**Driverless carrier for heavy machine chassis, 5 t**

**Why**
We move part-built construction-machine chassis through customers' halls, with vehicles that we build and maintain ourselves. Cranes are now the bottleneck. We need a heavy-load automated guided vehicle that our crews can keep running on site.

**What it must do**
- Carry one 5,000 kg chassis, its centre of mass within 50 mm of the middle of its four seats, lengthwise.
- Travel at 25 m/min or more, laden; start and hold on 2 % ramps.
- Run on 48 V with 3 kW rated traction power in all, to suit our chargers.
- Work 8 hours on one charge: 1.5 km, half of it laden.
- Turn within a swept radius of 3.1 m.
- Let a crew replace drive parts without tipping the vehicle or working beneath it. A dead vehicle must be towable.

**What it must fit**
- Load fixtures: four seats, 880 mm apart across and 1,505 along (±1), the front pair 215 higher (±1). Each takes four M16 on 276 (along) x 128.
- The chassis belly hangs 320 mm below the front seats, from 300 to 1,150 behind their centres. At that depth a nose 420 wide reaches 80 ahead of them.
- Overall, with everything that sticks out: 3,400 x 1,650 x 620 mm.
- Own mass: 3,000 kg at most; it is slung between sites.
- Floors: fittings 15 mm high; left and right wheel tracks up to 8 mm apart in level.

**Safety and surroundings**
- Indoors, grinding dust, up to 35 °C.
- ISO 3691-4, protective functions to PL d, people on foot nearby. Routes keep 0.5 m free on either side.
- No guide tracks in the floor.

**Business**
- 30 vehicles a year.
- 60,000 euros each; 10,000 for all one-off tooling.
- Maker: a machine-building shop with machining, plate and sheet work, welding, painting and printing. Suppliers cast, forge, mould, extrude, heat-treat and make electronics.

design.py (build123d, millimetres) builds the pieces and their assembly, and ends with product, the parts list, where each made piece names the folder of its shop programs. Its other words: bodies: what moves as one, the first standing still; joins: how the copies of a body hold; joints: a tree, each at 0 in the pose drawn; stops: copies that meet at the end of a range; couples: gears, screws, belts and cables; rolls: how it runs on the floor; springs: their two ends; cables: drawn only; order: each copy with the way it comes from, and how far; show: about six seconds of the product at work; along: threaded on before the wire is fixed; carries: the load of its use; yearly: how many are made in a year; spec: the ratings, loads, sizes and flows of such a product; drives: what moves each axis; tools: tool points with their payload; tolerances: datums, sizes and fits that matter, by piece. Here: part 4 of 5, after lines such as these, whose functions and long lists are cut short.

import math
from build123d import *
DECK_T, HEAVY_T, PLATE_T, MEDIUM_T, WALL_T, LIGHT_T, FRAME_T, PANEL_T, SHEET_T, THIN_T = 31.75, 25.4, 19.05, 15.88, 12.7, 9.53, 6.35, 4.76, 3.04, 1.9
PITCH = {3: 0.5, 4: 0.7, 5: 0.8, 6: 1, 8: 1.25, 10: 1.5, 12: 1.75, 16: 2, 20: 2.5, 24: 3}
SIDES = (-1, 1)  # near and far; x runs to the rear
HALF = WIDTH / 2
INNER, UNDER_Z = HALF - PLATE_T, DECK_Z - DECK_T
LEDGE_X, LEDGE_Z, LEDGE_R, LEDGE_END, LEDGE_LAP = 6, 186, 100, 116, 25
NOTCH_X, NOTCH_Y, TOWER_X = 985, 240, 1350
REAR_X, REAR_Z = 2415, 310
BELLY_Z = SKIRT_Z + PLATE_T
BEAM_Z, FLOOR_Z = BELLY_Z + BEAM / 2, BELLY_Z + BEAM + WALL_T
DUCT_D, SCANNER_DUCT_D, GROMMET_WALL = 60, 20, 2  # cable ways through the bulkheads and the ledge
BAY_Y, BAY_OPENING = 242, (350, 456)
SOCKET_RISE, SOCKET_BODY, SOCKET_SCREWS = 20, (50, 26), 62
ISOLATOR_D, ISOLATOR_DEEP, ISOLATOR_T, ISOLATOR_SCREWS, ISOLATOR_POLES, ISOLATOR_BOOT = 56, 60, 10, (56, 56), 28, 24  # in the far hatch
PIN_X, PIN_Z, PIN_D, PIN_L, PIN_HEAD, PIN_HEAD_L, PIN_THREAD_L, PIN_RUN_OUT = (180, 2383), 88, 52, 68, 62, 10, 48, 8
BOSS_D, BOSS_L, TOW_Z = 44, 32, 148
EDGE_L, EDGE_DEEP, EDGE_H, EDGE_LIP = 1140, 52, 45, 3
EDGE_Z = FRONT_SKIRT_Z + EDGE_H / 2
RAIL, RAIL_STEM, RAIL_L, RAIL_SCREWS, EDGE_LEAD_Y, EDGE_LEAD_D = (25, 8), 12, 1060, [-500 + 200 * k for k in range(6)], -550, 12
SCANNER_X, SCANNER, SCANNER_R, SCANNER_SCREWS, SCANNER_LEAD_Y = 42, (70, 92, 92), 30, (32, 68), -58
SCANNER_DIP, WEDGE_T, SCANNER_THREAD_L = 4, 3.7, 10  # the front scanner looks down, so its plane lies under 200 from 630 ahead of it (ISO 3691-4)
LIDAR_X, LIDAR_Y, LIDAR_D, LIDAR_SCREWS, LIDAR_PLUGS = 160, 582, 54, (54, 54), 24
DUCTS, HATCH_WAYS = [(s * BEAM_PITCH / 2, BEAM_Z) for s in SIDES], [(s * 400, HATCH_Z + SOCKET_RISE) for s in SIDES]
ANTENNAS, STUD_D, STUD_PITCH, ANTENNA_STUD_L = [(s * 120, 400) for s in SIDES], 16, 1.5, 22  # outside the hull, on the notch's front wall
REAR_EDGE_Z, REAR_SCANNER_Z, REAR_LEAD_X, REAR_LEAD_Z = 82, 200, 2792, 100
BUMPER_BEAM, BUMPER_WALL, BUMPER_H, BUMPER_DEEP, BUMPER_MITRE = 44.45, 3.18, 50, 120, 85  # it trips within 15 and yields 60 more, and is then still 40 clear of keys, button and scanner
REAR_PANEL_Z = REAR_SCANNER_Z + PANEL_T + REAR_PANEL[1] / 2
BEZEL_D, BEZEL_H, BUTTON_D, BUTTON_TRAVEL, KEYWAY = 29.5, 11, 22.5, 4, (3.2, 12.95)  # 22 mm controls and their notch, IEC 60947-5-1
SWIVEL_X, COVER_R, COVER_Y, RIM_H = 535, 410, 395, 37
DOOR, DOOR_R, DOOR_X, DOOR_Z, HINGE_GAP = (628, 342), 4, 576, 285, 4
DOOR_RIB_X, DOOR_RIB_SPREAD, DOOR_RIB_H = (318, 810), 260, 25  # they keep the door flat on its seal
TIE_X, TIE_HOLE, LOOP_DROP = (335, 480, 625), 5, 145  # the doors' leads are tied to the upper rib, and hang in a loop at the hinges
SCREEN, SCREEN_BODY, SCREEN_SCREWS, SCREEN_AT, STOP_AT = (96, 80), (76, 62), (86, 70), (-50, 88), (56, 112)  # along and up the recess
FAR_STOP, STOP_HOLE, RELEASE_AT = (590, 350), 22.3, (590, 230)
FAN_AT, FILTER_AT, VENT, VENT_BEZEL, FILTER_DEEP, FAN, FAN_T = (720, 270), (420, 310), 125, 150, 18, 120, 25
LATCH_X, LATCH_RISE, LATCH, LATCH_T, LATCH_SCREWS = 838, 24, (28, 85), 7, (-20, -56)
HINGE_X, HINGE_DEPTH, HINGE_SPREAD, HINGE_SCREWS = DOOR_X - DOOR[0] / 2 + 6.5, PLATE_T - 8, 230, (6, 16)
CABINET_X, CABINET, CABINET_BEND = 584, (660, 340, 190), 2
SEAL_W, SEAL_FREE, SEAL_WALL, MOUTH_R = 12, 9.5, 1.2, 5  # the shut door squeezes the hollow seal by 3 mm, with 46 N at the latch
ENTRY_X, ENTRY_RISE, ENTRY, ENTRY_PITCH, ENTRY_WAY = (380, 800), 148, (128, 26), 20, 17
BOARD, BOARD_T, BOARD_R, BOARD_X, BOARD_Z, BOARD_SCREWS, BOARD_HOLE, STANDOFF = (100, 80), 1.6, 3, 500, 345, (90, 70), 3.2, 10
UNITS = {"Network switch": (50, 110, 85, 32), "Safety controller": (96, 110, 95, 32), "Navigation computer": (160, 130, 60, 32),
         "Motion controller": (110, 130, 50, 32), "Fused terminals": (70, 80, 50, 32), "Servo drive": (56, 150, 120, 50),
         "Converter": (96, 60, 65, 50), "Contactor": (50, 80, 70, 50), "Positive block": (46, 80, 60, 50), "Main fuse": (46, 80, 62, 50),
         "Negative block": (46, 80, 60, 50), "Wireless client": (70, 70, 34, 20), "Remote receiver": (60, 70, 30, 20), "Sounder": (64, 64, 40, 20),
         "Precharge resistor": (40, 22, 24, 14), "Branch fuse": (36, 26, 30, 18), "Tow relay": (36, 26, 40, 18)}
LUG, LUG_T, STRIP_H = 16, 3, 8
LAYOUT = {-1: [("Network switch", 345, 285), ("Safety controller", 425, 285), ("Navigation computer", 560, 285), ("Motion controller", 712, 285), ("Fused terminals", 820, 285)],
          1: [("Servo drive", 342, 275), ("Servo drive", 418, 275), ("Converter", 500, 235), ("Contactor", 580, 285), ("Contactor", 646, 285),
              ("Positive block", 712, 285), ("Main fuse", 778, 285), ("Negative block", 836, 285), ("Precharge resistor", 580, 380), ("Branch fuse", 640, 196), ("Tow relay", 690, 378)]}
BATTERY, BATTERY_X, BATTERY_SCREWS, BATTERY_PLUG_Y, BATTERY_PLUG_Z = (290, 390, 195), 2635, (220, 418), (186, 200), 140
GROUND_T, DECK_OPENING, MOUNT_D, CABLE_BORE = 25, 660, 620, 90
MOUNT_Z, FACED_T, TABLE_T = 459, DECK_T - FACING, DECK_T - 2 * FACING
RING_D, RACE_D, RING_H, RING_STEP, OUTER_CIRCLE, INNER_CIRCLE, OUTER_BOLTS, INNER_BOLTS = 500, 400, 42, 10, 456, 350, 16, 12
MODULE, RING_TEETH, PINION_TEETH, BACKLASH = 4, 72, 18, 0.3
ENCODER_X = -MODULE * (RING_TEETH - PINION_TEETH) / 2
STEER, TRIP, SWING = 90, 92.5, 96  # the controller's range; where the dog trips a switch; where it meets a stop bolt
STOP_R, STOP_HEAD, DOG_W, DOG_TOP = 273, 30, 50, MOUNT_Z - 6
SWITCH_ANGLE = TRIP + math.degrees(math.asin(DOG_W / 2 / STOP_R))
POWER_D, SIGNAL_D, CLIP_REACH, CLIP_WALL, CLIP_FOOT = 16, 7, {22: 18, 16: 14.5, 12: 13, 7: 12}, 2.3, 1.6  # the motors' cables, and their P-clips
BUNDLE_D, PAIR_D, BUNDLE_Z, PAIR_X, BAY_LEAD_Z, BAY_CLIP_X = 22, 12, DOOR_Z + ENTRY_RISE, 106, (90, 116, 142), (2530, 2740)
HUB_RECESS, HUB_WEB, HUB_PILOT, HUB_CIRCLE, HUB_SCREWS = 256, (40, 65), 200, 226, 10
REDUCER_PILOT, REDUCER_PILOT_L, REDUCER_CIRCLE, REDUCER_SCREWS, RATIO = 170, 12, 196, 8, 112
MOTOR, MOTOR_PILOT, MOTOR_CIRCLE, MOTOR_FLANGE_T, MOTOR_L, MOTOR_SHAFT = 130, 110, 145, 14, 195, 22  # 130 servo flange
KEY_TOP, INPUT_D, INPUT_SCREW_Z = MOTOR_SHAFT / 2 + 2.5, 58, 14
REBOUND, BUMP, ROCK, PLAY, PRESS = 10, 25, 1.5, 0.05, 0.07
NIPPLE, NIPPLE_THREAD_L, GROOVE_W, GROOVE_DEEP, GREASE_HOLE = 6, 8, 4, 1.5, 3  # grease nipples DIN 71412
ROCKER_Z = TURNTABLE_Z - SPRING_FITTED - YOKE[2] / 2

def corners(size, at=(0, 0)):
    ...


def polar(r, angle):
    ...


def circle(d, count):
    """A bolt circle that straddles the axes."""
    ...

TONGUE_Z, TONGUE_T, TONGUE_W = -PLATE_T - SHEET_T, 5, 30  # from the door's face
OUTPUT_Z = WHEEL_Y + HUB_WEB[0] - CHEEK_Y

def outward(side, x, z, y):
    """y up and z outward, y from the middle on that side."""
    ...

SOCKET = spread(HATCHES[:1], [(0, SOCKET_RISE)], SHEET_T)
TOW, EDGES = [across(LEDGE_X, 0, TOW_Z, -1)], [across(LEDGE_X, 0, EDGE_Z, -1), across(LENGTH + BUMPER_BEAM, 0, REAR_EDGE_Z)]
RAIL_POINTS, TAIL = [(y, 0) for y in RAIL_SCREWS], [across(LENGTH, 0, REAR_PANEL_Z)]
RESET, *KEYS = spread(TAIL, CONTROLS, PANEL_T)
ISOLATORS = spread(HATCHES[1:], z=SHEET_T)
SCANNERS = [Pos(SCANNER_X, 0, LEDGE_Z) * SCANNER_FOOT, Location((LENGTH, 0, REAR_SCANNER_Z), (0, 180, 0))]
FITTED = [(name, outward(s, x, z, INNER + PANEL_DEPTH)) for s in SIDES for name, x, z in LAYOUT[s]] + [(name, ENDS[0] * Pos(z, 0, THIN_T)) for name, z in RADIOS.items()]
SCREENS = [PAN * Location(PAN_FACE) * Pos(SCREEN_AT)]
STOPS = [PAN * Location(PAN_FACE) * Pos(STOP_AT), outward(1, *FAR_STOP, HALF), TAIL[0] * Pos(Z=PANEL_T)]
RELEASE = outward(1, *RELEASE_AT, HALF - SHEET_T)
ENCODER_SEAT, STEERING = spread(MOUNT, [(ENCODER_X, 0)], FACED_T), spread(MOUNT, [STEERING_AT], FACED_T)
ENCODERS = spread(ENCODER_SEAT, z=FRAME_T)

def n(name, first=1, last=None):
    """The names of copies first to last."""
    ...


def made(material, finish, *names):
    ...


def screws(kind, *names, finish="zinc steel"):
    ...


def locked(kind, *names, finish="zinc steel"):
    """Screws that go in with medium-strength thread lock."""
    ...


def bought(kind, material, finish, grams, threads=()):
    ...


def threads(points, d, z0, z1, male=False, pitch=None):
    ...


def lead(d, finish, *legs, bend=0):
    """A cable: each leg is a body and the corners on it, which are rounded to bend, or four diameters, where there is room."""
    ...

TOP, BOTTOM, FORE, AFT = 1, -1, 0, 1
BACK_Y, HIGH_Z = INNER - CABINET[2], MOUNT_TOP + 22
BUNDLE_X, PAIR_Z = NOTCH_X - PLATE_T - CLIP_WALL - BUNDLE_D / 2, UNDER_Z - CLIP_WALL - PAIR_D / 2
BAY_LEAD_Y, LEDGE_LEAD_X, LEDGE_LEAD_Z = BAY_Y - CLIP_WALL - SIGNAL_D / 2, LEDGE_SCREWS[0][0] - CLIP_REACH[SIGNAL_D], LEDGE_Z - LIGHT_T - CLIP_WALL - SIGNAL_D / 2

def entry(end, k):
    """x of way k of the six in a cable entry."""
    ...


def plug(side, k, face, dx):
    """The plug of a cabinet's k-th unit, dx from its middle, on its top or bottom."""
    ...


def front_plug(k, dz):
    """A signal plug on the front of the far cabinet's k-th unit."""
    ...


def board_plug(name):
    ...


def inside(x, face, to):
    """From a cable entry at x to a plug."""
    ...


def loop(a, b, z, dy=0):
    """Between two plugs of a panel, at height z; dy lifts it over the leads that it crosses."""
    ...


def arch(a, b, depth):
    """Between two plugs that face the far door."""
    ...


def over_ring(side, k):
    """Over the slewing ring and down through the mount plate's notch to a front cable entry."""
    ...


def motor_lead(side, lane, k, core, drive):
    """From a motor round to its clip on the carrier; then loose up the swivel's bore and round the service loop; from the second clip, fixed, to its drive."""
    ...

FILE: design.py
def through_beam(side, k):
    """From a battery plug forward through the inner beam."""
    x, y = BATTERY_X - BATTERY[0] / 2 - 17, side * BATTERY_PLUG_Y[k]
    return [(x, y, BELLY_Z + BATTERY_PLUG_Z), (x, y, BEAM_Z), (NOTCH_X + 150, y, BEAM_Z), (NOTCH_X + 50, y + side * 15, BEAM_Z), (NOTCH_X - 68 + 12 * k, y + side * 15, BEAM_Z)]


def battery_lead(d, finish, side, k, way, to):
    x, z = entry(AFT, way), DOOR_Z - ENTRY_RISE
    run = through_beam(side, k)
    return lead(d, finish, ("frame", *run, (run[-1][0], side * 320, BEAM_Z), (x, side * (BACK_Y - 45), z), *inside(x, BOTTOM, to)))


def riser(side, dy, to):
    """Up the bulkhead in its clip, and through it to a terminal behind a side hatch."""
    y, z = HATCH_WAYS[side > 0]
    return [(BUNDLE_X, y + side * dy, z), (to[0], y + side * dy, z), to]


def hatch_lead(d, finish, side, k, to):
    """From a battery plug to the charging socket or the isolator."""
    run, rest = through_beam(side, k), riser(side, (d - BUNDLE_D) / 2, to)
    return lead(d, finish, ("frame", *run, (*rest[0][:2], BEAM_Z), *rest), bend=38)


def back_from_hatch(d, finish, side, start, way, to):
    """From there down the bulkhead again, and into that side's cabinet."""
    run, x = riser(side, (BUNDLE_D - d) / 2, start)[::-1], entry(AFT, way)
    return lead(d, finish, ("frame", *run, (*run[-1][:2], LOW_Z + 40), (x, run[-1][1], LOW_Z), *inside(x, BOTTOM, to)), bend=38)


def crossing(k):
    """From the near cabinet's rear entry, along the bulkhead in its clips, to the far one's."""
    half = [(entry(AFT, k), BACK_Y - 40, BUNDLE_Z), (BUNDLE_X, 320, BUNDLE_Z)]
    return [(a, -b, c) for a, b, c in half] + half[::-1]


def from_front(k, to):
    """Along the back of the near cabinet and into its lower front entry."""
    x = entry(FORE, k)
    return [(x, 36 - BACK_Y, DOOR_Z - ENTRY_RISE), *inside(x, BOTTOM, to)]


def along_bay(side, k):
    """From behind the battery, flat along a wall of its bay in two clips, outside the way of its foot."""
    return [(x, side * BAY_LEAD_Y, BAY_LEAD_Z[k - 1]) for x in (REAR_LEAD_X, BAY_CLIP_X[0] - 25)]


def from_rear(k, to):
    """Along the bay's near wall, through the inner beam and into the near cabinet's lower rear entry."""
    x, y, z = entry(AFT, k), 24 - BAY_Y, BEAM_Z + 8 * (k - 2)
    return [*along_bay(-1, k), (REAR_X + 40, y, z), (NOTCH_X - 45, y, z), (NOTCH_X - 45, -330, z), (x, 45 - BACK_Y, LOW_Z), *inside(x, BOTTOM, to)]


def terminal(place, side):
    """On the near or far side of a rear switch's contacts."""
    return tuple((place * Pos(side * 9.85, 0, -40)).position)


def across_to(k, start, depth, to):
    """From a near unit's plug over to the far cabinet, and at this depth to a plug that faces its door."""
    x = entry(AFT, k)
    return "frame", *inside(x, TOP, start)[::-1], *crossing(k), (x, INNER + depth, TOP_Z), (to[0], INNER + depth, TOP_Z), (to[0], INNER + depth, to[2]), to


def lidar_lead(side, dx, k, face, to):
    """From a lidar's plug to the near cabinet's front; the far one's leads cross in clips under the deck."""
    x, way, z = LIDAR_X + dx, entry(FORE, k), DOOR_Z + face * ENTRY_RISE
    far = [(x, LIDAR_Y, 390), (122 + dx, 470, 390), (PAIR_X + dx / 4, 400, PAIR_Z), (PAIR_X + dx / 4, -350, PAIR_Z), (200, 36 - BACK_Y, z), (way, 36 - BACK_Y, z)]
    near = [(x, -LIDAR_Y, min(z, 390)), (x, 36 - BACK_Y, min(z, 390)), (way, 36 - BACK_Y, z)]
    return lead(6, BLUE if dx < 0 else YELLOW, ("frame", (x, side * LIDAR_Y, UNDER_Z - 60), *(far if side > 0 else near), *inside(way, face, to)))


def antenna_lead(name, k):
    """Coax from a radio, lying on the near cabinet's roof and then in the bulkhead's clips, to its antenna."""
    x, y, z = (dict(FITTED)[name] * Pos(-14, UNITS[name][1] / 2 + STRIP_H, UNITS[name][3])).position
    (to_y, to_z), run_y, roof_z, turn_x = ANTENNAS[k], -BACK_Y - 14 - 6 * k, DOOR_Z + CABINET[1] / 2 + 3, NOTCH_X - 45
    return lead(5, BLACK, ("frame", (x, y, z), (x - 8, run_y, z), (x - 8, run_y, roof_z), (turn_x, run_y, roof_z), (BUNDLE_X, -370, roof_z), (BUNDLE_X, -300, BUNDLE_Z), (BUNDLE_X, to_y - 90, BUNDLE_Z),
                           (turn_x, to_y - 35, to_z), (turn_x, to_y, to_z), (NOTCH_X - ANTENNA_STUD_L, to_y, to_z)))


def radio_lead(name, k, to, rise=14, finish="blue rubber"):
    x, y, z = (dict(FITTED)[name] * Pos(rise, UNITS[name][1] / 2 + STRIP_H, UNITS[name][3])).position
    return lead(5, finish, ("frame", (x, y, z), (x, 36 - BACK_Y, z), (x + 12 * k - 30, 36 - BACK_Y, DOOR_Z - ENTRY_RISE), *from_front(k, to)))


def door_lead(side, k, finish, run, rest):
    """Along a door's upper rib to its first tie; from there it hangs in a loop 300 long, of which the open door takes 150, to a tie behind the jamb."""
    y, behind, low = side * (INNER - 6 - 6 * k), side * (INNER - 28 - 6 * k), TIE_Z - LOOP_DROP
    return lead(5, finish, ("near door" if side < 0 else "far door", *run, (*run[-1][:2], TIE_Z), (TIE_X[0], y, TIE_Z)),
                ("frame", (TIE_X[0], y, low), (LOOP_X, behind, low), (LOOP_X, behind, rest[0][2]), *rest))


def plug_out(place, at, heading):
    """A plug on a placed unit, and a point 25 out of it."""
    return [tuple((place * Pos(Vector(at) + Vector(heading) * out)).position) for out in (0, 25)]


def from_hinges(to, z):
    """From behind the near jamb to a plug on top of a unit."""
    return [(LOOP_X, to[1], z), (*to[:2], z), to]


def from_far_hinges(to, z):
    """From behind the far jamb, over the drives, to a plug that faces the door."""
    x, y, high = to
    return [(LOOP_X, INNER - 95, z), (x, INNER - 95, z), (x, INNER - 95, high), (x, y, high)]


RED, BLACK, ORANGE, YELLOW, GREEN, BLUE, GREY = [f"{colour} rubber" for colour in ("red", "black", "orange", "yellow", "green", "blue", "grey")]
SWITCH, SAFETY, COMPUTER, MOTION, TERMINALS = range(5)
NEAR_DRIVE, FAR_DRIVE, CONVERTER, SECOND_CONTACTOR, FIRST_CONTACTOR, POSITIVE, FUSE, NEGATIVE, PRECHARGE, BRANCH_FUSE, TOW_RELAY = range(11)
LOW_Z, TOP_Z = DOOR_Z - ENTRY_RISE, DOOR_Z + ENTRY_RISE
TIE_Z, LOOP_X = DOOR_Z + DOOR_RIB_SPREAD / 2 - 6, HINGE_X + 12
SWITCHES = [(SWIVEL_X + x, y - s * 8, HIGH_Z) for s in SIDES for x, y in [polar(STOP_R, s * SWITCH_ANGLE)]]
POLES = [tuple((ISOLATORS[0] * Pos(s * ISOLATOR_POLES / 2, 0, -ISOLATOR_DEEP - ISOLATOR_BOOT)).position) for s in SIDES]

# 48 V rail: battery (80 Ah, 160 A, 240 A peak, with a fuse of its own), the isolator in the far hatch, 125 A fuse, positive block and two contactors in series, all on 25 mm2;
#   then 16 mm2 links to each servo drive (38 A rated, 95 A peak). The precharge resistor bridges only the second contactor, so the first one cuts the drives off altogether.
#   The power key on the rear panel works the battery's enable input, and so switches both rails on and off; the isolator takes a padlock for service.
#   Each drive feeds its motor and brake by three loose 10 mm2 cores and a pair in one sleeve, and reads the motor's encoder by a torsion cable.
#   The charging socket goes to the battery's fused charge port (40 A), which stays dead until a charger is plugged in.
# 24 V rail: a 16 A branch fuse at the positive block, and the converter (15 A). It feeds the output board (3 A: both brakes, the drives' logic and the fan)
#   and the fused terminals, and these the controllers, computer, switch and touch screen. The safety controller feeds scanners and lidars, the switch the wireless client.
# Stop circuit: three stop buttons, the edge, the bumper, both scanners, both corner lidars, the two swivel limit switches, the charging socket's pilot, the reset button,
#   the mode key, and the remote's stop and enabling channels are inputs of the safety controller.
#   It switches both contactors and both drives' safe torque off itself, and reads back the contactors' mirror contacts and each wheel's speed and direction.
#   On the output board it works two force-guided relays, one in each pole of the brakes, and reads them back too: either one shuts both brakes at once.
#   A scanner's or lidar's field stops the vehicle on its motors, and it goes on when the field is clear. All else drops torque, contactors and brakes until the reset button is pressed.
#   The remote drives only with the mode key at manual and its enabling button held; only so does the unit steer back off a tripped limit switch. A charger's plug bars all travel.
# Speeds, watched by the safety controller, and the laden stop from each: ahead 0.53 m/s, 128 mm, in a field 1.3 m long whose plane ends 153 above the floor; astern 0.3 m/s, 45 mm,
#   within the bumper's 60; with a field muted for docking 0.2 m/s, 23 mm, within the edge's 41; swivelled past 30 degrees 0.12 m/s, 10 mm, so the nose swings at 0.15 m/s at most.
#   In a turn the corner lidar on the inside watches where the nose is going, back to 35 degrees behind the beam; aft of that the route keeps 0.5 m free beside each flank (ISO 3691-4).
# Towing: with the relays dropped, a hand-held 24 V pack on the far door's release socket holds both brakes open while its button is pressed. Under the cover, the unit is turned
#   by the steering pinion and pinned by the lock bolt. The tow relay lies in the release lead, and shuts the brakes when the towed motors lift the drives' link to 42 V, at 0.5 m/s.
#   The tow ring, a forged M24 eye for 15 kN, is kept with that pack and screws into the boss in the nose only to tow.
# The motion controller reads the swivel encoder, the battery and the remote's sticks, works the sounder, and commands the drives over CAN.
# The fan blows the power cabinet's 200 W out through the exit filter, at a rise of 12 K.
# The motor cables lie loose for 1 m between their clips on the carrier and on the mount plate; the unit's seven leads unplug in the cabinets and come out with it.
#   Leads along the walls lie in P-clips. The ties between the clips are left off, and leads that run in one bundle are drawn on one line
CABLES = [
    hatch_lead(11, RED, 1, 0, POLES[0]),
    back_from_hatch(11, RED, 1, POLES[1], 1, plug(1, FUSE, BOTTOM, entry(AFT, 1) - LAYOUT[1][FUSE][1])),
    battery_lead(11, BLACK, 1, 1, 5, plug(1, NEGATIVE, BOTTOM, entry(AFT, 5) - LAYOUT[1][NEGATIVE][1])),
    battery_lead(6, GREY, -1, 0, 0, plug(-1, MOTION, BOTTOM, entry(AFT, 0) - LAYOUT[-1][MOTION][1])),
    hatch_lead(12, ORANGE, -1, 1, tuple((SOCKET[0] * Pos(Z=-55)).position)),
    back_from_hatch(5, GREY, -1, tuple((SOCKET[0] * Pos(-16, 0, -55)).position), 4, plug(-1, SAFETY, BOTTOM, 42)),
    lead(11, RED, loop(plug(1, FUSE, TOP, 12), plug(1, POSITIVE, TOP, 12), 375)),
    lead(11, RED, loop(plug(1, POSITIVE, BOTTOM, 12), plug(1, FIRST_CONTACTOR, BOTTOM, 12), 195)),
    lead(11, RED, loop(plug(1, FIRST_CONTACTOR, TOP, 12), plug(1, SECOND_CONTACTOR, TOP, 12), 375)),
    lead(9, RED, loop(plug(1, SECOND_CONTACTOR, BOTTOM, -12), plug(1, FAR_DRIVE, BOTTOM, 16), 153)),
    lead(9, RED, loop(plug(1, SECOND_CONTACTOR, BOTTOM, 12), plug(1, NEAR_DRIVE, BOTTOM, 16), 142)),
    lead(9, BLACK, loop(plug(1, NEGATIVE, BOTTOM, -16), plug(1, FAR_DRIVE, BOTTOM, -16), 140, 16)),
    lead(9, BLACK, loop(plug(1, NEGATIVE, BOTTOM, -7), plug(1, NEAR_DRIVE, BOTTOM, -16), 128, 16)),
    lead(3, RED, arch(front_plug(PRECHARGE, 4), front_plug(SECOND_CONTACTOR, 32), -85)),
    lead(3, RED, arch(front_plug(PRECHARGE, -4), front_plug(SECOND_CONTACTOR, -32), -92)),
    lead(4, RED, loop(plug(1, POSITIVE, BOTTOM, -14), plug(1, BRANCH_FUSE, BOTTOM, 10), 158)),
    lead(4, RED, loop(plug(1, BRANCH_FUSE, BOTTOM, -10), plug(1, CONVERTER, BOTTOM, 30), 160)),
    lead(4, BLACK, loop(plug(1, NEGATIVE, BOTTOM, 6), plug(1, CONVERTER, BOTTOM, 16), 166, 26)),
    motor_lead(-1, 0, 0, (12, -16), NEAR_DRIVE),
    motor_lead(-1, 1, 1, (0, 8), NEAR_DRIVE),
    motor_lead(1, 2, 4, (-17, 8), FAR_DRIVE),
    motor_lead(1, 3, 5, (-22, 26), FAR_DRIVE),
    lead(5, GREY, arch(front_plug(CONVERTER, 26), board_plug("J1"), -75)),
    lead(6, GREY, arch(board_plug("J3"), front_plug(NEAR_DRIVE, 10), -22)),
    lead(6, GREY, arch(board_plug("J4"), front_plug(FAR_DRIVE, -10), -28)),
    lead(5, BLUE, arch(front_plug(NEAR_DRIVE, -45), front_plug(FAR_DRIVE, -45), -28)),
    lead(6, YELLOW, arch(front_plug(NEAR_DRIVE, 64), front_plug(FAR_DRIVE, 64), -28)),
    lead(6, YELLOW, arch(front_plug(FIRST_CONTACTOR, -10), front_plug(SECOND_CONTACTOR, -10), -76)),
    lead(7, GREY, ("frame", *inside(entry(AFT, 5), TOP, plug(-1, TERMINALS, TOP, 30))[::-1], *crossing(5), (entry(AFT, 5), INNER - 95, TOP_Z), (555, INNER - 95, TOP_Z - 15),
                   (540, INNER - 95, 330), (540, INNER - 123, 295), plug(1, CONVERTER, TOP, 40))),
    lead(6, BLUE, across_to(0, plug(-1, MOTION, TOP, entry(AFT, 0) - LAYOUT[-1][MOTION][1]), -30, front_plug(FAR_DRIVE, 30))),
    lead(6, YELLOW, across_to(1, plug(-1, SAFETY, TOP, 42), -110, board_plug("J2"))),
    lead(7, YELLOW, across_to(2, plug(-1, SAFETY, TOP, 34), -74, front_plug(FIRST_CONTACTOR, 20))),
    lead(7, YELLOW, across_to(4, plug(-1, SAFETY, TOP, 18), -22, front_plug(FAR_DRIVE, 48))),
    lead(5, GREY, loop(plug(-1, TERMINALS, BOTTOM, -26), plug(-1, MOTION, BOTTOM, 20), 188, 10)),
    lead(5, GREY, loop(plug(-1, TERMINALS, BOTTOM, -12), plug(-1, COMPUTER, BOTTOM, 60), 180, 10)),
    lead(5, GREY, loop(plug(-1, TERMINALS, BOTTOM, 20), plug(-1, SAFETY, BOTTOM, 34), 172, 10)),
    lead(5, GREY, loop(plug(-1, TERMINALS, TOP, -12), plug(-1, SWITCH, TOP, 17), 412, 10)),
    lead(5, BLUE, loop(plug(-1, COMPUTER, TOP, 60), plug(-1, MOTION, TOP, -40), 384)),
    lead(5, BLUE, loop(plug(-1, COMPUTER, TOP, -60), plug(-1, SWITCH, TOP, 10), 402, -10)),
    lead(5, BLUE, loop(plug(-1, MOTION, TOP, -26), plug(-1, SAFETY, TOP, 26), 393, 10)),
    lead(6, BLUE, ("frame", tuple((ENCODERS[0] * Pos(0, -44, 26)).position), (SWIVEL_X + ENCODER_X, -75, UNDER_Z + FRAME_T + 26), *over_ring(-1, 2), *inside(entry(FORE, 2), TOP, plug(-1, MOTION, TOP, -12)))),
    lead(5, GREY, ("frame", SWITCHES[0], (SWITCHES[0][0], -208, HIGH_Z), (entry(FORE, 5), -208, HIGH_Z), *over_ring(-1, 5)[1:], *inside(entry(FORE, 5), TOP, plug(-1, SAFETY, TOP, -10)))),
    lead(5, GREY, ("frame", SWITCHES[1], *[(SWIVEL_X + x, y, HIGH_Z) for x, y in ((SWITCHES[1][0] - SWIVEL_X, 228), (95, 228), (228, 95), (228, -95), (110, -196))], (entry(FORE, 4), -196, HIGH_Z),
                   *over_ring(-1, 4)[1:], *inside(entry(FORE, 4), TOP, plug(-1, SAFETY, TOP, -18)))),
    lidar_lead(1, -LIDAR_PLUGS / 2, 0, TOP, plug(-1, SWITCH, TOP, -10)),
    lidar_lead(1, LIDAR_PLUGS / 2, 1, TOP, plug(-1, SAFETY, TOP, -32)),
    lidar_lead(-1, -LIDAR_PLUGS / 2, 0, BOTTOM, plug(-1, SWITCH, BOTTOM, -15)),
    lidar_lead(-1, LIDAR_PLUGS / 2, 3, TOP, plug(-1, SAFETY, TOP, -25)),
    lead(7, BLACK, ("frame", tuple((SCANNERS[0] * Pos(0, SCANNER_LEAD_Y, 27)).position), (SCANNER_X, SCANNER_LEAD_Y, LOW_Z - 12), (LEDGE_LEAD_X, -190, LEDGE_LEAD_Z),
                    (LEDGE_LEAD_X, 36 - BACK_Y, LEDGE_LEAD_Z), (200, 36 - BACK_Y, LOW_Z), *from_front(4, plug(-1, SAFETY, BOTTOM, -15)))),
    lead(5, BLACK, ("frame", (LEDGE_X + LIGHT_T + 5, EDGE_LEAD_Y, EDGE_Z), (70, EDGE_LEAD_Y, EDGE_Z), (220, 36 - BACK_Y, LOW_Z - 12), *from_front(5, plug(-1, SAFETY, BOTTOM, 9)))),
    lead(7, BLACK, ("frame", *plug_out(SCANNERS[1], (0, SCANNER_LEAD_Y, 27), (0, 0, -1)), (REAR_LEAD_X, SCANNER_LEAD_Y, REAR_SCANNER_Z - 2), *from_rear(2, plug(-1, SAFETY, BOTTOM, 18)))),
    lead(7, BLACK, ("frame", *plug_out(EDGES[1], (-EDGE_LEAD_Y, 0, -BUMPER_BEAM - MEDIUM_T), (0, 0, -1)), (REAR_LEAD_X, BAY_Y + 80, REAR_LEAD_Z), (REAR_LEAD_X, 0, REAR_LEAD_Z),
                    *from_rear(1, plug(-1, SAFETY, BOTTOM, 26)))),
    lead(7, GREY, ("frame", terminal(RESET, -1), (REAR_LEAD_X, -180, REAR_PANEL_Z), *from_rear(3, plug(-1, SAFETY, BOTTOM, -26)))),  # twelve cores: reset, stop and mode
    lead(6, GREY, ("frame", terminal(RESET, 1), terminal(STOPS[2], -1))),
    lead(5, GREY, ("frame", terminal(STOPS[2], 1), terminal(KEYS[0], -1))),
    lead(7, GREY, ("frame", terminal(KEYS[1], 1), (REAR_LEAD_X, 215, REAR_PANEL_Z), *along_bay(1, 3), (BATTERY_X - BATTERY[0] / 2 - 6, BAY_LEAD_Y, BELLY_Z + BATTERY_PLUG_Z + 18),
                   (BATTERY_X - BATTERY[0] / 2 - 6, sum(BATTERY_PLUG_Y) / 2 + 16, BELLY_Z + BATTERY_PLUG_Z + 18))),  # to the enable pins of the battery's power plug
    radio_lead("Wireless client", 1, plug(-1, SWITCH, BOTTOM, 8)),
    radio_lead("Remote receiver", 2, plug(-1, MOTION, BOTTOM, -40)),
    radio_lead("Remote receiver", 2, plug(-1, SAFETY, BOTTOM, -36), 22, YELLOW),
    radio_lead("Sounder", 3, plug(-1, MOTION, BOTTOM, -24)),
    antenna_lead("Wireless client", 0),
    antenna_lead("Remote receiver", 1),
    door_lead(-1, 0, GREY, plug_out(STOPS[0], (0, 19, -40), (0, 1, 0))[:1], from_hinges(plug(-1, SAFETY, TOP, -40), 400)),
    door_lead(-1, 1, BLUE, plug_out(SCREENS[0], (-SCREEN_BODY[0] / 2, 12, -22), (-1, 0, -0.5)), from_hinges(plug(-1, SWITCH, TOP, -17), 410)),
    door_lead(-1, 2, GREY, plug_out(SCREENS[0], (-SCREEN_BODY[0] / 2, -12, -22), (-1, 0, -0.8)), from_hinges(plug(-1, TERMINALS, TOP, 12), 420)),
    door_lead(1, 0, GREY, plug_out(STOPS[1], (0, 19, -40), (0, 1, 0))[:1], [(LOOP_X, INNER - 62, 446), (entry(AFT, 3), INNER - 62, 446), (entry(AFT, 3), INNER - 130, TOP_Z), *crossing(3)[::-1],
                                                                             *inside(entry(AFT, 3), TOP, plug(-1, SAFETY, TOP, 10))]),

    door_lead(1, 1, GREY, plug_out(RELEASE, (0, 0, -9), (0, 0, -1)) + [(RELEASE_AT[0] - 60, HALF - SHEET_T - 34, RELEASE_AT[1])], from_far_hinges(front_plug(TOW_RELAY, 8), 420)),
    lead(5, GREY, arch(front_plug(TOW_RELAY, 0), board_plug("J5"), -66)),
    lead(3, RED, arch(front_plug(TOW_RELAY, -8), front_plug(SECOND_CONTACTOR, -24), -84)),
    lead(3, BLACK, loop(plug(1, TOW_RELAY, TOP, 10), plug(1, NEGATIVE, TOP, -12), 415)),
    door_lead(1, 2, GREY, plug_out(outward(1, *FAN_AT, HALF), (0, FAN / 2 + 1, -FILTER_DEEP - 20), (0, 1, 0))[:1], from_far_hinges(board_plug("J6"), 410)),
]

S235, S355, DC01 = "mild steel S235", "structural steel S355", "steel DC01"
MAROON, UMBER, SLATE, LIGHT, DARK = "#74393a paint", "#4f4c44 paint", "#525957 paint", "#a09d98 paint", "#606468 paint"
BODY = ["Front wall", "Ledge front", "Ledge top", "Pocket floor", "Front bulkhead", "Rear bulkhead", "Rear wall", "Notch wall", "Tower wall",
        "Tower rib", "Bay wall", "Edge strip", "Belly", "Inner beam", "Outer beam", "Cross member", "Well floor", "Window frame", "Hatch frame", "Bumper beam"]
STOP = "emergency stop mushroom button for a 22 mm hole, latching, 2 NC contacts, 24 V"
SERVO = "servo motor 48 V 1.5 kW, 4.8 N m, 3000 rpm, 130 flange, with encoder and 8 N m spring brake"
REDUCER = f"planetary hub reducer {RATIO}:1, 1400 N m, sealed, with taper roller wheel bearings for 50 kN"
SLEWING = "four-point ball slewing bearing 500 x 282 x 52, sealed, inner gear module 4, 72 teeth"
ENCODER, BEARING = "multi-turn absolute encoder 58 mm, CANopen Safety, 24 V", "deep-groove ball bearing 6308-2RS C4, 40 x 90 x 23"
RELEASE_SOCKET = "sealed M12 panel socket on an M16 x 1.5 neck with its nut, 4 poles, 24 V 4 A"
DRIVE_TYRE, REAR_TYRE = "press-on polyurethane tyre 381 x 127 x 286, 93 Shore A, 3000 kg", "press-on polyurethane tyre 254 x 102 x 165, 93 Shore A, 1500 kg"
SCAN, HINGE, LOCK = "safety laser scanner 24 V, 5 m field, PL d", "concealed cabinet hinge 54 mm, steel", "swing-handle cabinet latch 28 x 85 with tongue"
PUSH, KEY_SWITCH = "blue reset button for a 22 mm hole, momentary, lit, 2 NO contacts, 24 V", "key selector for a 22 mm hole, 2 positions, maintained, 1 NO and 1 NC contact, 60 V"
ISOLATOR = "panel battery isolator switch 48 V 250 A, IP65, with brass inserts and a knob that takes a padlock"
O = [(0, 0)]

PIECES = {
    **made(S235, MAROON, *BODY, "Rear hatch", "Charging hatch", "Isolator hatch", "Rear panel", "Scanner shelf"),
    **made(S355, MAROON, "Near side plate", "Far side plate", "Deck", "Mount seat", "Rear seat", "Front pad", "Rear pad"),
    **made(DC01, MAROON, "Near door", "Far door", "Door rib", "Latch rib", "Recess pan", "Recess cheek"),
    **made(S235, UMBER, "Cover top", "Cover front rim", "Cover ear", "Cover cheek", "Cover rear rim", "Cover sleeve", "Cover leg"),
    **made(S235, SLATE, "Well liner"),
    **made(DC01, LIGHT, "Cabinet shell", "Cabinet end", "Cabinet jamb"),
    **made(S235, LIGHT, "Radio end", "Panel boss", "Seal collar"),
    **made(S235, "zinc steel", "Control panel", "Power panel", "Encoder plate"),
    **made(S355, LIGHT, "Mount plate", "Turntable", "Stop dog", "Carrier cheek", "Carrier cross plate", "Drive hub"),
    **made(S355, DARK, "Fork top", "Fork cheek", "Rear hub"),
    **made("steel C45", "zinc steel", "Yoke", "Encoder pinion", "Steering pinion"),
    **made("aluminium 6061-T6", "#f01010 paint", "Scanner wedge"),
    **made(S355, "zinc steel", "End washer", "Distance tube"),
    **made("alloy steel 42CrMo4", "blackened steel", "Guide post", "Rocker pin", "Rear axle"),
    **made("phosphor bronze", "bronze", "Guide bush", "Rocker bush"),
    **made("spring steel", LIGHT, "Spring"),
    **made("PC", "clear", "Window"),
    **made("rubber EPDM", "grey rubber", "Window gasket"),
    **made("FR4", "green plastic", "Output board"),
    "Boss": {**made(S355, MAROON, "Boss")["Boss"], "threads": threads(O, 24, 0, BOSS_L)},
    "Side pin": {**made("steel C45", "zinc steel", "Side pin")["Side pin"], "threads": threads(O, 24, -PIN_THREAD_L, -PIN_RUN_OUT, True)},
    **locked("ISO4762 M3x6", "Board screw"),
    **screws("ISO4762 M3x8, nylon locking patch", "Socket screw", "Screen screw"),  # liquid thread lock would crack ABS and PC
    **screws("ISO4762 M4x8, nylon locking patch", "Unit screw"),
    **screws("ISO4762 M4x10, nylon locking patch", "Isolator screw"),
    **locked("ISO4762 M3x8", "Latch screw"),
    **locked("ISO4762 M4x8", "Hinge screw"),
    **locked("ISO4762 M4x12", "Lidar screw"),
    **locked("ISO4762 M5x10", "Tongue screw", "Clip screw", "Wall clip screw"),
    **screws("ISO7089 M5", "Tongue washer"),
    **locked("ISO4762 M5x12", "Encoder screw", "Rear scanner screw"),
    **locked("ISO10642 M5x20", "Scanner screw"),
    **locked("ISO4762 M6x12", "Panel screw"),
    **locked("ISO4762 M6x16", "Cabinet screw", "Encoder plate screw", "Rear panel screw"),
    **screws("ISO7089 M6", "Encoder plate washer"),
    **locked("ISO4762 M6x20", "Rail screw"),
    **locked("ISO4762 M6x70", "Rear rail screw"),
    **locked("ISO4762 M8x20", "Battery screw", "Cover front screw", finish="blackened steel"),
    **locked("ISO4762 M8x30", "Motor screw", finish="blackened steel"),
    **locked("ISO4762 M8x50", "Cover side screw", finish="blackened steel"),
    **locked("ISO4762 M10x40 10.9", "Hub screw", finish="blackened steel"),
    **locked("ISO4762 M12x30 10.9", "Carrier screw", finish="blackened steel"),
    **locked("ISO4762 M12x45 10.9", "Reducer screw", finish="blackened steel"),
    **locked("ISO4762 M16x25 10.9", "Rocker stop bolt", finish="blackened steel"),
    **locked("ISO4762 M20x25 10.9", "Swivel stop bolt", finish="blackened steel"),
    **locked("ISO4017 M16x30 8.8", "Fork bolt"),
    **locked("ISO4017 M16x35 8.8", "End bolt"),
    **locked("ISO4017 M16x55 10.9", "Mount bolt", "Outer ring bolt", "Inner ring bolt", finish="blackened steel"),
    **screws("ISO4017 M16x55 10.9, nylon locking patch", "Tow lock bolt"),
    **locked("ISO4017 M20x45 10.9", "Post bolt", finish="blackened steel"),
    **locked("ISO10642 M6x16", "Rear hatch screw", finish=MAROON),
    **locked("ISO10642 M10x35", "Pad screw", finish=MAROON),
    **screws("ISO7380 M6x16, nylon locking patch", "Window screw", finish="blackened steel"),
    **locked("ISO7380 M8x20", "Cover rear screw", finish="blackened steel"),
    **locked("ISO7380 M10x16", "Hatch screw"),
    **screws("ISO7089 M10", "Hatch washer"),
    **locked("ISO4026 M5x10", "Pinion set screw", finish="blackened steel"),
    **locked("ISO4026 M8x12", "Input set screw", finish="blackened steel"),
    **screws("ISO2338 6x24", "Cabinet dowel", finish="ground steel"),
    **screws("ISO2338 10x40", "Dowel", "Carrier dowel", finish="ground steel"),
    "Standoff": bought("brass board spacer M3 x 10 with stud", "brass", "brass", 2, threads(O, 3, -6, 0, True) + threads(O, 3, STANDOFF, STANDOFF - 6)),
    "Window sleeve": bought("steel spacer sleeve 10 x 6.4 x 6", "steel", "zinc steel", 2),
    "Window washer": bought("large washer ISO7093 M6, 18 x 1.6", "steel", "blackened steel", 3),
    "Shim pack": bought("shim rings DIN 988 40 x 50, a pack of 6 mm", "steel", "ground steel", 33),
    **{name: bought(f"snap-in cable grommet for a {d} mm hole in {t:.0f} mm plate", "rubber EPDM", "black rubber", grams) for name, d, t, grams in (
        ("Scanner grommet", SCANNER_DUCT_D, LIGHT_T, 2), ("Bay grommet", SCANNER_DUCT_D, PLATE_T, 3),
        ("Front grommet", DUCT_D, PLATE_T, 12), ("Rear grommet", DUCT_D, MEDIUM_T, 11), ("Swivel grommet", CABLE_BORE, FACED_T, 24))},
    "Edge rail": bought("the safety edge's T rail 25 x 11 x 1060, tapped M6", "aluminium", "aluminium", 670, threads(RAIL_POINTS, 6, 0, EDGE_LIP + RAIL[1])),
    "Safety edge": bought("pressure-sensitive safety edge 52 x 45 x 1140, 8k2", "rubber EPDM", "#434740 plastic", 1500),
    "Rear bumper": bought("pressure-sensitive safety bumper 120 x 50 x 1140, skinned polyurethane foam, 8k2, 75 mm stroke", "foam", "#434740 plastic", 900),
    "Safety scanner": bought(SCAN, "aluminium", "#f01010 paint", 750, threads(corners(SCANNER_SCREWS), 5, 0, SCANNER_THREAD_L)),
    "Scanner window": bought(SCAN, "PC", "black plastic", 50),
    "Scanner display": bought(SCAN, "PC", "grey plastic", 1),
    "Navigation lidar": bought("2D safety lidar 24 V, PL d, 3 m field on two safety outputs, 25 m navigation data by Ethernet", "aluminium", "#55585a paint", 400),
    "Touch screen": bought("touch screen 3.5 inch, 24 V, Ethernet", "ABS", "#cfe6f0 plastic", 220, threads(corners(SCREEN_SCREWS), 3, 0, 7)),
    "Stop button body": bought(STOP, "pa6", "grey plastic", 14, threads(O, 22, -13, -0.5, True, 1.5)),
    "Stop button head": bought(STOP, "pa6", "red plastic", 14),
    "Stop button nut": bought(STOP, "pa6", "grey plastic", 4, threads(O, 22, -6, 0, False, 1.5)),
    "Stop button contacts": bought(STOP, "pa6", "grey plastic", 28),
    "Reset barrel": bought(PUSH, "pa6", "black plastic", 12, threads(O, 22, -13, -2, True, 1.5)),
    "Reset button": bought(PUSH, "PC", "blue plastic", 3),
    "Reset nut": bought(PUSH, "pa6", "grey plastic", 3, threads(O, 22, -6, 0, False, 1.5)),
    "Reset contacts": bought(PUSH, "pa6", "grey plastic", 30),
    "Key switch barrel": bought(KEY_SWITCH, "pa6", "black plastic", 12, threads(O, 22, -13, -2, True, 1.5)),
    "Key switch lock": bought(KEY_SWITCH, "zinc", "chrome", 24),
    "Key switch nut": bought(KEY_SWITCH, "pa6", "grey plastic", 3, threads(O, 22, -6, 0, False, 1.5)),
    "Key switch contacts": bought(KEY_SWITCH, "pa6", "grey plastic", 31),
    "Charging socket": bought("panel charging socket 50 A, two poles and a pilot contact, with its lid and brass inserts", "PA6-GF30", MAROON, 120,
                              threads([(s * SOCKET_SCREWS / 2, 0) for s in SIDES], 3, 0, 5.5)),
    "Brake release socket": bought(RELEASE_SOCKET, "brass", "nickel", 20, threads(O, STUD_D, 0, 10, True, STUD_PITCH)),
    "Release socket nut": bought(RELEASE_SOCKET, "brass", "nickel", 3, threads(O, STUD_D, 0, 3, False, STUD_PITCH)),
    "Antenna": bought("puck antenna 868 MHz, 2.4 and 5 GHz, on an M16 x 1.5 stud with its socket", "ASA", "black plastic", 70, threads(O, STUD_D, -ANTENNA_STUD_L, 0, True, STUD_PITCH)),
    "Filter fan": bought("snap-in filter fan 150 x 150, 24 V 6 W, 55 m3/h, IP54", "ABS V0", "dark grey plastic", 330),
    "Exit filter": bought("snap-in exit filter 150 x 150, IP54", "ABS V0", "dark grey plastic", 120),
    "Door seal": bought(f"self-adhesive hollow D seal {SEAL_W} x {SEAL_FREE} of EPDM sponge, 50 N/m at 3 mm", "foam", "black rubber", 35),
    "Latch plate": bought(LOCK, "zinc", "white paint", 110, threads([(0, y) for y in LATCH_SCREWS], 3, 0, 5.5)),
    "Latch handle": bought(LOCK, "zinc", "white paint", 85, threads(O, 5, TONGUE_Z - TONGUE_T, TONGUE_Z - TONGUE_T + 11)),
    "Latch button": bought(LOCK, "pa6", "red plastic", 1),
    "Latch tongue": bought(LOCK, "steel", "zinc steel", 40),
    "Hinge block": bought(HINGE, "steel", "zinc steel", 40, threads([(HINGE_SCREWS[0], s * HINGE_SCREWS[1] / 2) for s in SIDES], 4, -HINGE_DEPTH, 6 - HINGE_DEPTH)),
    "Hinge leaf": bought(HINGE, S235, MAROON, 30),
    "Cable entry": bought("snap-in cable entry grommet, six ways to 16 mm", "rubber EPDM", "black rubber", 25),
    "Network switch": bought("Ethernet switch, 8 ports with PoE, 24 V", "aluminium", "dark grey paint", 550),
    "Safety controller": bought("two-channel safety controller 24 V, PL e, 2 A outputs, with speed monitor and CANopen Safety", "PC-ABS V0", "yellow plastic", 650),
    "Navigation computer": bought("fanless navigation computer 24 V 35 W", "aluminium", "black paint", 1500),
    "Motion controller": bought("vehicle motion controller 24 V, CAN and Ethernet", "aluminium", "blue paint", 700),
    "Fused terminals": bought("fused distribution terminals 24 V, 8 ways", "PA6 V0", "grey plastic", 250),
    "Servo drive": bought("servo drive 48 V, 50 A, 150 A peak, CANopen, 24 V logic, safe torque off and safe speed output", "aluminium", "black paint", 1400),
    "Converter": bought("DC-DC converter 48 V to 24 V 360 W, fused", "aluminium", "aluminium", 650),
    "Contactor": bought("DC contactor 48 V 200 A, coil 24 V with varistor, mirror contact", "PA6-GF30 V0", "black plastic", 480),
    "Isolator": bought(ISOLATOR, "PA6-GF30 V0", "black plastic", 380, threads(corners(ISOLATOR_SCREWS), 4, 0, 8)),
    "Isolator knob": bought(ISOLATOR, "PA6-GF30 V0", "red plastic", 40),
    "Positive block": bought("distribution terminal block 250 A", "PA6 V0", "red plastic", 300),
    "Tow relay": bought("self-powered DC voltage relay, opens at 42 V, 1 NC contact 24 V 5 A", "PA6 V0", "grey plastic", 60),
    "Main fuse": bought("fuse 125 A 80 V in its holder", "PA6-GF30 V0", "grey plastic", 220),
    "Negative block": bought("distribution terminal block 250 A", "PA6 V0", "blue plastic", 300),
    "Precharge resistor": bought("wire-wound resistor 22 ohm 25 W in a case", "aluminium", "aluminium", 45),
    "Branch fuse": bought("fuse 16 A 80 V in its holder", "PA6-GF30 V0", "grey plastic", 35),
    "Wireless client": bought("industrial Wi-Fi client, PoE, with a socket for its outside antenna", "PC-ABS", "white plastic", 200),
    "Remote receiver": bought("safety radio receiver of the hand remote, 24 V, PL d, two-channel stop and enabling outputs, CAN, with a socket for its outside antenna", "PC-ABS", "yellow plastic", 150),
    "Sounder": bought("warning sounder 24 V 95 dB", "ABS", "black plastic", 140),
    "Battery": bought("LiFePO4 battery 48 V 80 Ah in a steel case, with fuse, management, protection, thermistor, enable input and switched charge port", "steel", "blue paint", 46000),
    "Slewing outer ring": bought(SLEWING, "steel", "blackened steel", 22000, threads(circle(OUTER_CIRCLE, OUTER_BOLTS), 16, RING_H, 0)),
    "Slewing inner ring": bought(SLEWING, "steel", "ground steel", 18500, threads(circle(INNER_CIRCLE, INNER_BOLTS), 16, 0, RING_H)),
    "Swivel encoder": bought(ENCODER, "aluminium", "blue paint", 380),
    "Encoder shaft": bought(ENCODER, "stainless steel", "ground steel", 35),
    "Limit switch": bought("inductive proximity switch M18 x 1, 24 V", "brass", "chrome", 60, threads(O, 18, -FACED_T - 3, 0, True, 1)),
    "Servo motor": bought(SERVO, "aluminium", "#85888b paint", 7200),
    "Servo rotor": bought(SERVO, "steel", "ground steel", 2400),
    "Reducer housing": bought(REDUCER, "ductile iron", DARK, 16000, threads(circle(REDUCER_CIRCLE, REDUCER_SCREWS), 12, 0, 23) + threads(circle(MOTOR_CIRCLE, 4), 8, -REDUCER_PILOT_L, 20 - REDUCER_PILOT_L)),
    "Reducer input": bought(REDUCER, "steel", "ground steel", 1200, [{"male": False, "d": 8, "pitch": PITCH[8], "from": [INPUT_D / 2, 0, INPUT_SCREW_Z], "to": [KEY_TOP, 0, INPUT_SCREW_Z]}]),
    "Reducer output": bought(REDUCER, "ductile iron", DARK, 17000, threads(circle(HUB_CIRCLE, HUB_SCREWS), 10, OUTPUT_Z, OUTPUT_Z - 20)),
    "Drive tyre band": bought(DRIVE_TYRE, "steel", LIGHT, 7400),
    "Drive tyre": bought(DRIVE_TYRE, "polyurethane", "#cdbf78 plastic", 6200),
    "Rear tyre band": bought(REAR_TYRE, "steel", LIGHT, 3500),
    "Rear tyre": bought(REAR_TYRE, "polyurethane", "#cdbf78 plastic", 2900),
    "Bearing outer ring": bought(BEARING, "bearing steel 100Cr6", "ground steel", 290),
    "Bearing inner ring": bought(BEARING, "bearing steel 100Cr6", "ground steel", 340),
    "Guide wiper": bought("sealing ring G 40 x 47 x 4, nbr", "rubber NBR", "black rubber", 4),
    "Rocker wiper": bought("sealing ring G 50 x 58 x 4, nbr", "rubber NBR", "black rubber", 5),
    "Bump buffer": bought("buffer ring 57 x 38 x 12, rubber 90 Shore A", "rubber NBR", "black rubber", 19),
    "Guide nipple": bought("grease nipple M6, DIN 71412 A, straight", "steel", "zinc steel", 3, threads(O, NIPPLE, -5.5, 0, True)),
    "Rocker nipple": bought("grease nipple M6, DIN 71412 C, 90 degrees", "steel", "zinc steel", 8, threads(O, NIPPLE, -5.5, 0, True)),
    "Steering bush": bought("flanged composite bush 30 x 34 x 26, flange 42", "mild steel strip with sintered bronze and PTFE lining", "tin-plated steel", 46),
    "Steering shim": bought("shim ring 30 x 42 x 1, steel, DIN 988", "steel", "ground steel", 5),
    "Steering circlip": bought("shaft circlip DIN 471 30 x 1.5, groove 28.6 x 1.6", "spring steel", "blackened steel", 3) | {"flexible": True},  # pliers spread it over the shaft
    **{name: bought(f"cushioned steel P-clip for a {d} mm cable and an M5 screw", "steel", "zinc steel", grams) for name, d, grams in (
        ("Large clip", POWER_D, 9), ("Small clip", SIGNAL_D, 6), ("Bundle clip", BUNDLE_D, 11), ("Pair clip", PAIR_D, 8), ("Lead clip", SIGNAL_D, 6))},
}

NAMED = [(1, "near", -1), (2, "far", 1)]
BODIES = {
    "frame": ["Deck-1"],
    "turntable": n("Turntable") + n("Stop dog") + n("Slewing inner ring") + n("Inner ring bolt", 1, INNER_BOLTS) + n("Dowel", 3, 4) + n("Guide post", 1, 4) + n("Post bolt", 1, 4)
    + n("Bump buffer", 1, 4) + n("End washer", 1, 4) + n("End bolt", 1, 4) + n("Swivel grommet", 2),
    "encoder pinion": n("Encoder pinion") + n("Encoder shaft") + n("Pinion set screw"),
    "cradle": n("Yoke", 1, 2) + n("Guide bush", 1, 8) + n("Guide wiper", 1, 8) + n("Guide nipple", 1, 4) + n("Rocker pin") + n("End washer", 5, 6) + n("End bolt", 5, 6),
    "carrier": n("Carrier cheek", 1, 2) + n("Carrier cross plate", 1, 2) + n("Rocker bush", 1, 2) + n("Rocker stop bolt", 1, 4) + n("Reducer housing", 1, 2)
    + n("Reducer screw", 1, 2 * REDUCER_SCREWS) + n("Servo motor", 1, 2) + n("Motor screw", 1, 8) + n("Carrier screw", 1, 16) + n("Carrier dowel", 1, 4)
    + n("Rocker wiper", 1, 2) + n("Rocker nipple", 1, 2) + n("Large clip", 1, 2) + n("Small clip", 1, 2) + n("Clip screw", 1, 2) + n("Clip screw", 5, 6),
    "rear stop button": n("Stop button head", 3),
    "steering pinion": n("Steering pinion") + n("Steering shim") + n("Steering circlip"),
    "reset button": n("Reset button"),
    "mode key": n("Key switch lock", 1),
    "power key": n("Key switch lock", 2),
    "isolator": n("Isolator knob"),
}
JOINTS = [  # the swivel has no motor: the wheels' difference turns it, and their brakes hold it. Posts and rocker pin are greased by six nipples
    {"name": "swivel", "type": "hinge", "on": "frame", "moves": "turntable", "at": [SWIVEL_X, 0, MOUNT_Z - RING_H / 2], "axis": [0, 0, 1], "range": [-SWING, SWING]},
    {"name": "swivel encoder", "type": "hinge", "on": "frame", "moves": "encoder pinion", "at": [SWIVEL_X + ENCODER_X, 0, MOUNT_Z], "axis": [0, 0, 1]},
    {"name": "suspension", "type": "slide", "on": "turntable", "moves": "cradle", "at": [SWIVEL_X, 0, ROCKER_Z], "axis": [0, 0, 1], "range": [-REBOUND, BUMP]},
    {"name": "rocker", "type": "hinge", "on": "cradle", "moves": "carrier", "at": [SWIVEL_X, 0, ROCKER_Z], "axis": [1, 0, 0], "range": [-ROCK, ROCK]},
    {"name": "rear stop button", "type": "slide", "on": "frame", "moves": "rear stop button", "at": list(STOPS[2].position), "axis": [-1, 0, 0], "range": [0, 5],
     "holds_by": n("Stop button head", 3) + n("Stop button body", 3)},
    {"name": "steering pinion", "type": "hinge", "on": "frame", "moves": "steering pinion", "at": list(STEERING[0].position), "axis": [0, 0, 1]},
    {"name": "reset button", "type": "slide", "on": "frame", "moves": "reset button", "at": list(RESET.position), "axis": [-1, 0, 0], "range": [0, BUTTON_TRAVEL],
     "holds_by": n("Reset button") + n("Reset barrel")},
    *[{"name": key, "type": "hinge", "on": "frame", "moves": key, "at": list(KEYS[k - 1].position), "axis": [1, 0, 0], "range": [0, 90], "holds_by": n("Key switch lock", k) + n("Key switch barrel", k)}
      for k, key in enumerate(("mode key", "power key"), 1)],
    {"name": "isolator", "type": "hinge", "on": "frame", "moves": "isolator", "at": list(ISOLATORS[0].position), "axis": [0, -1, 0], "range": [0, 90], "holds_by": n("Isolator knob") + n("Isolator")},
]
STOPS_AT = [
    {"joint": "suspension", "at": -REBOUND, "between": ["Yoke-1", "End washer-1"]},
    {"joint": "suspension", "at": BUMP, "between": ["Yoke-1", "Bump buffer-1"]},
]
COUPLES = [{"follows": joint, "drive": "swivel", "ratio": RING_TEETH / PINION_TEETH, "between": [pinion, "Slewing inner ring-1"]}
           for joint, pinion in (("swivel encoder", "Encoder pinion-1"), ("steering pinion", "Steering pinion-1"))]
JOINS = [[a, b, "weld"] for a, others in {  # MAG fillets; the outer seams are ground flush
    "Belly-1": n("Inner beam", 1, 2) + n("Outer beam", 1, 2) + n("Cross member", 1, 6) + n("Bay wall", 1, 2) + ["Front bulkhead-1", "Rear bulkhead-1", "Rear wall-1", "Near side plate-1", "Far side plate-1"],
    "Inner beam-1": n("Cross member", 1, 2) + n("Cross member", 4, 5) + ["Front bulkhead-1", "Rear bulkhead-1"],
    "Inner beam-2": n("Cross member", 2, 3) + n("Cross member", 5, 6) + ["Front bulkhead-1", "Rear bulkhead-1"],
    "Well floor-1": n("Notch wall", 1, 2) + n("Tower rib", 1, 2) + n("Tower wall", 1, 2) + ["Front bulkhead-1", "Rear bulkhead-1"],
    "Rear seat-1": n("Bay wall", 1, 2) + ["Rear bulkhead-1", "Rear wall-1"],
    "Rear wall-1": n("Edge strip", 1, 2) + n("Bumper beam"),
    "Ledge front-1": ["Boss-5", "Ledge top-1"],
    "Front wall-1": n("Window frame", 1, 2) + n("Pocket floor", 1, 2) + ["Ledge top-1"],
    "Deck-1": n("Mount seat", 1, 2) + n("Notch wall", 1, 2) + n("Tower wall", 1, 2) + ["Front wall-1", "Front bulkhead-1"],
    "Cover top-1": n("Cover front rim") + n("Cover ear", 1, 2) + n("Cover cheek", 1, 2) + n("Cover rear rim") + n("Cover sleeve", 1, 2) + n("Cover leg", 1, 2),
    "Near door-1": n("Recess pan") + n("Recess cheek", 1, 2),
    "Turntable-1": ["Stop dog-1"],
    "Rear panel-1": ["Scanner shelf-1"],
}.items() for b in others]
JOINS += [[g, plate, "snap"] for plate, grommets in (("Ledge top-1", n("Scanner grommet")), ("Front bulkhead-1", n("Front grommet", 1, 4)), ("Rear bulkhead-1", n("Rear grommet", 1, 2)),
                                                     ("Bay wall-2", n("Bay grommet")), ("Mount plate-1", n("Swivel grommet")), ("Turntable-1", n("Swivel grommet", 2))) for g in grommets]
JOINS += [["Far door-1", name, "snap"] for name in ("Filter fan-1", "Exit filter-1")] + [[f"Guide post-{k}", f"Bump buffer-{k}", "press"] for k in range(1, 5)]
JOINS += [["Well liner-1", "Well floor-1", "glue"]] + [[d, "Mount plate-1", "press"] for d in n("Dowel", 1, 2) + n("Steering bush")] + [[d, "Turntable-1", "press"] for d in n("Dowel", 3, 4)]
JOINS += [[f"Dowel-{4 + k}", f"Mount seat-{k}", "press"] for k in (1, 2)]
DRIVES, ROLLING, CABINET_STEPS, CARRIER_STEPS, WHEEL_STEPS, YOKE_STEPS, REAR_STEPS = [], [], [], [], [], [], []
ABOVE, BELOW, AHEAD, BEHIND = (0, 0, 1), (0, 0, -1), (-1, 0, 0), (1, 0, 0)
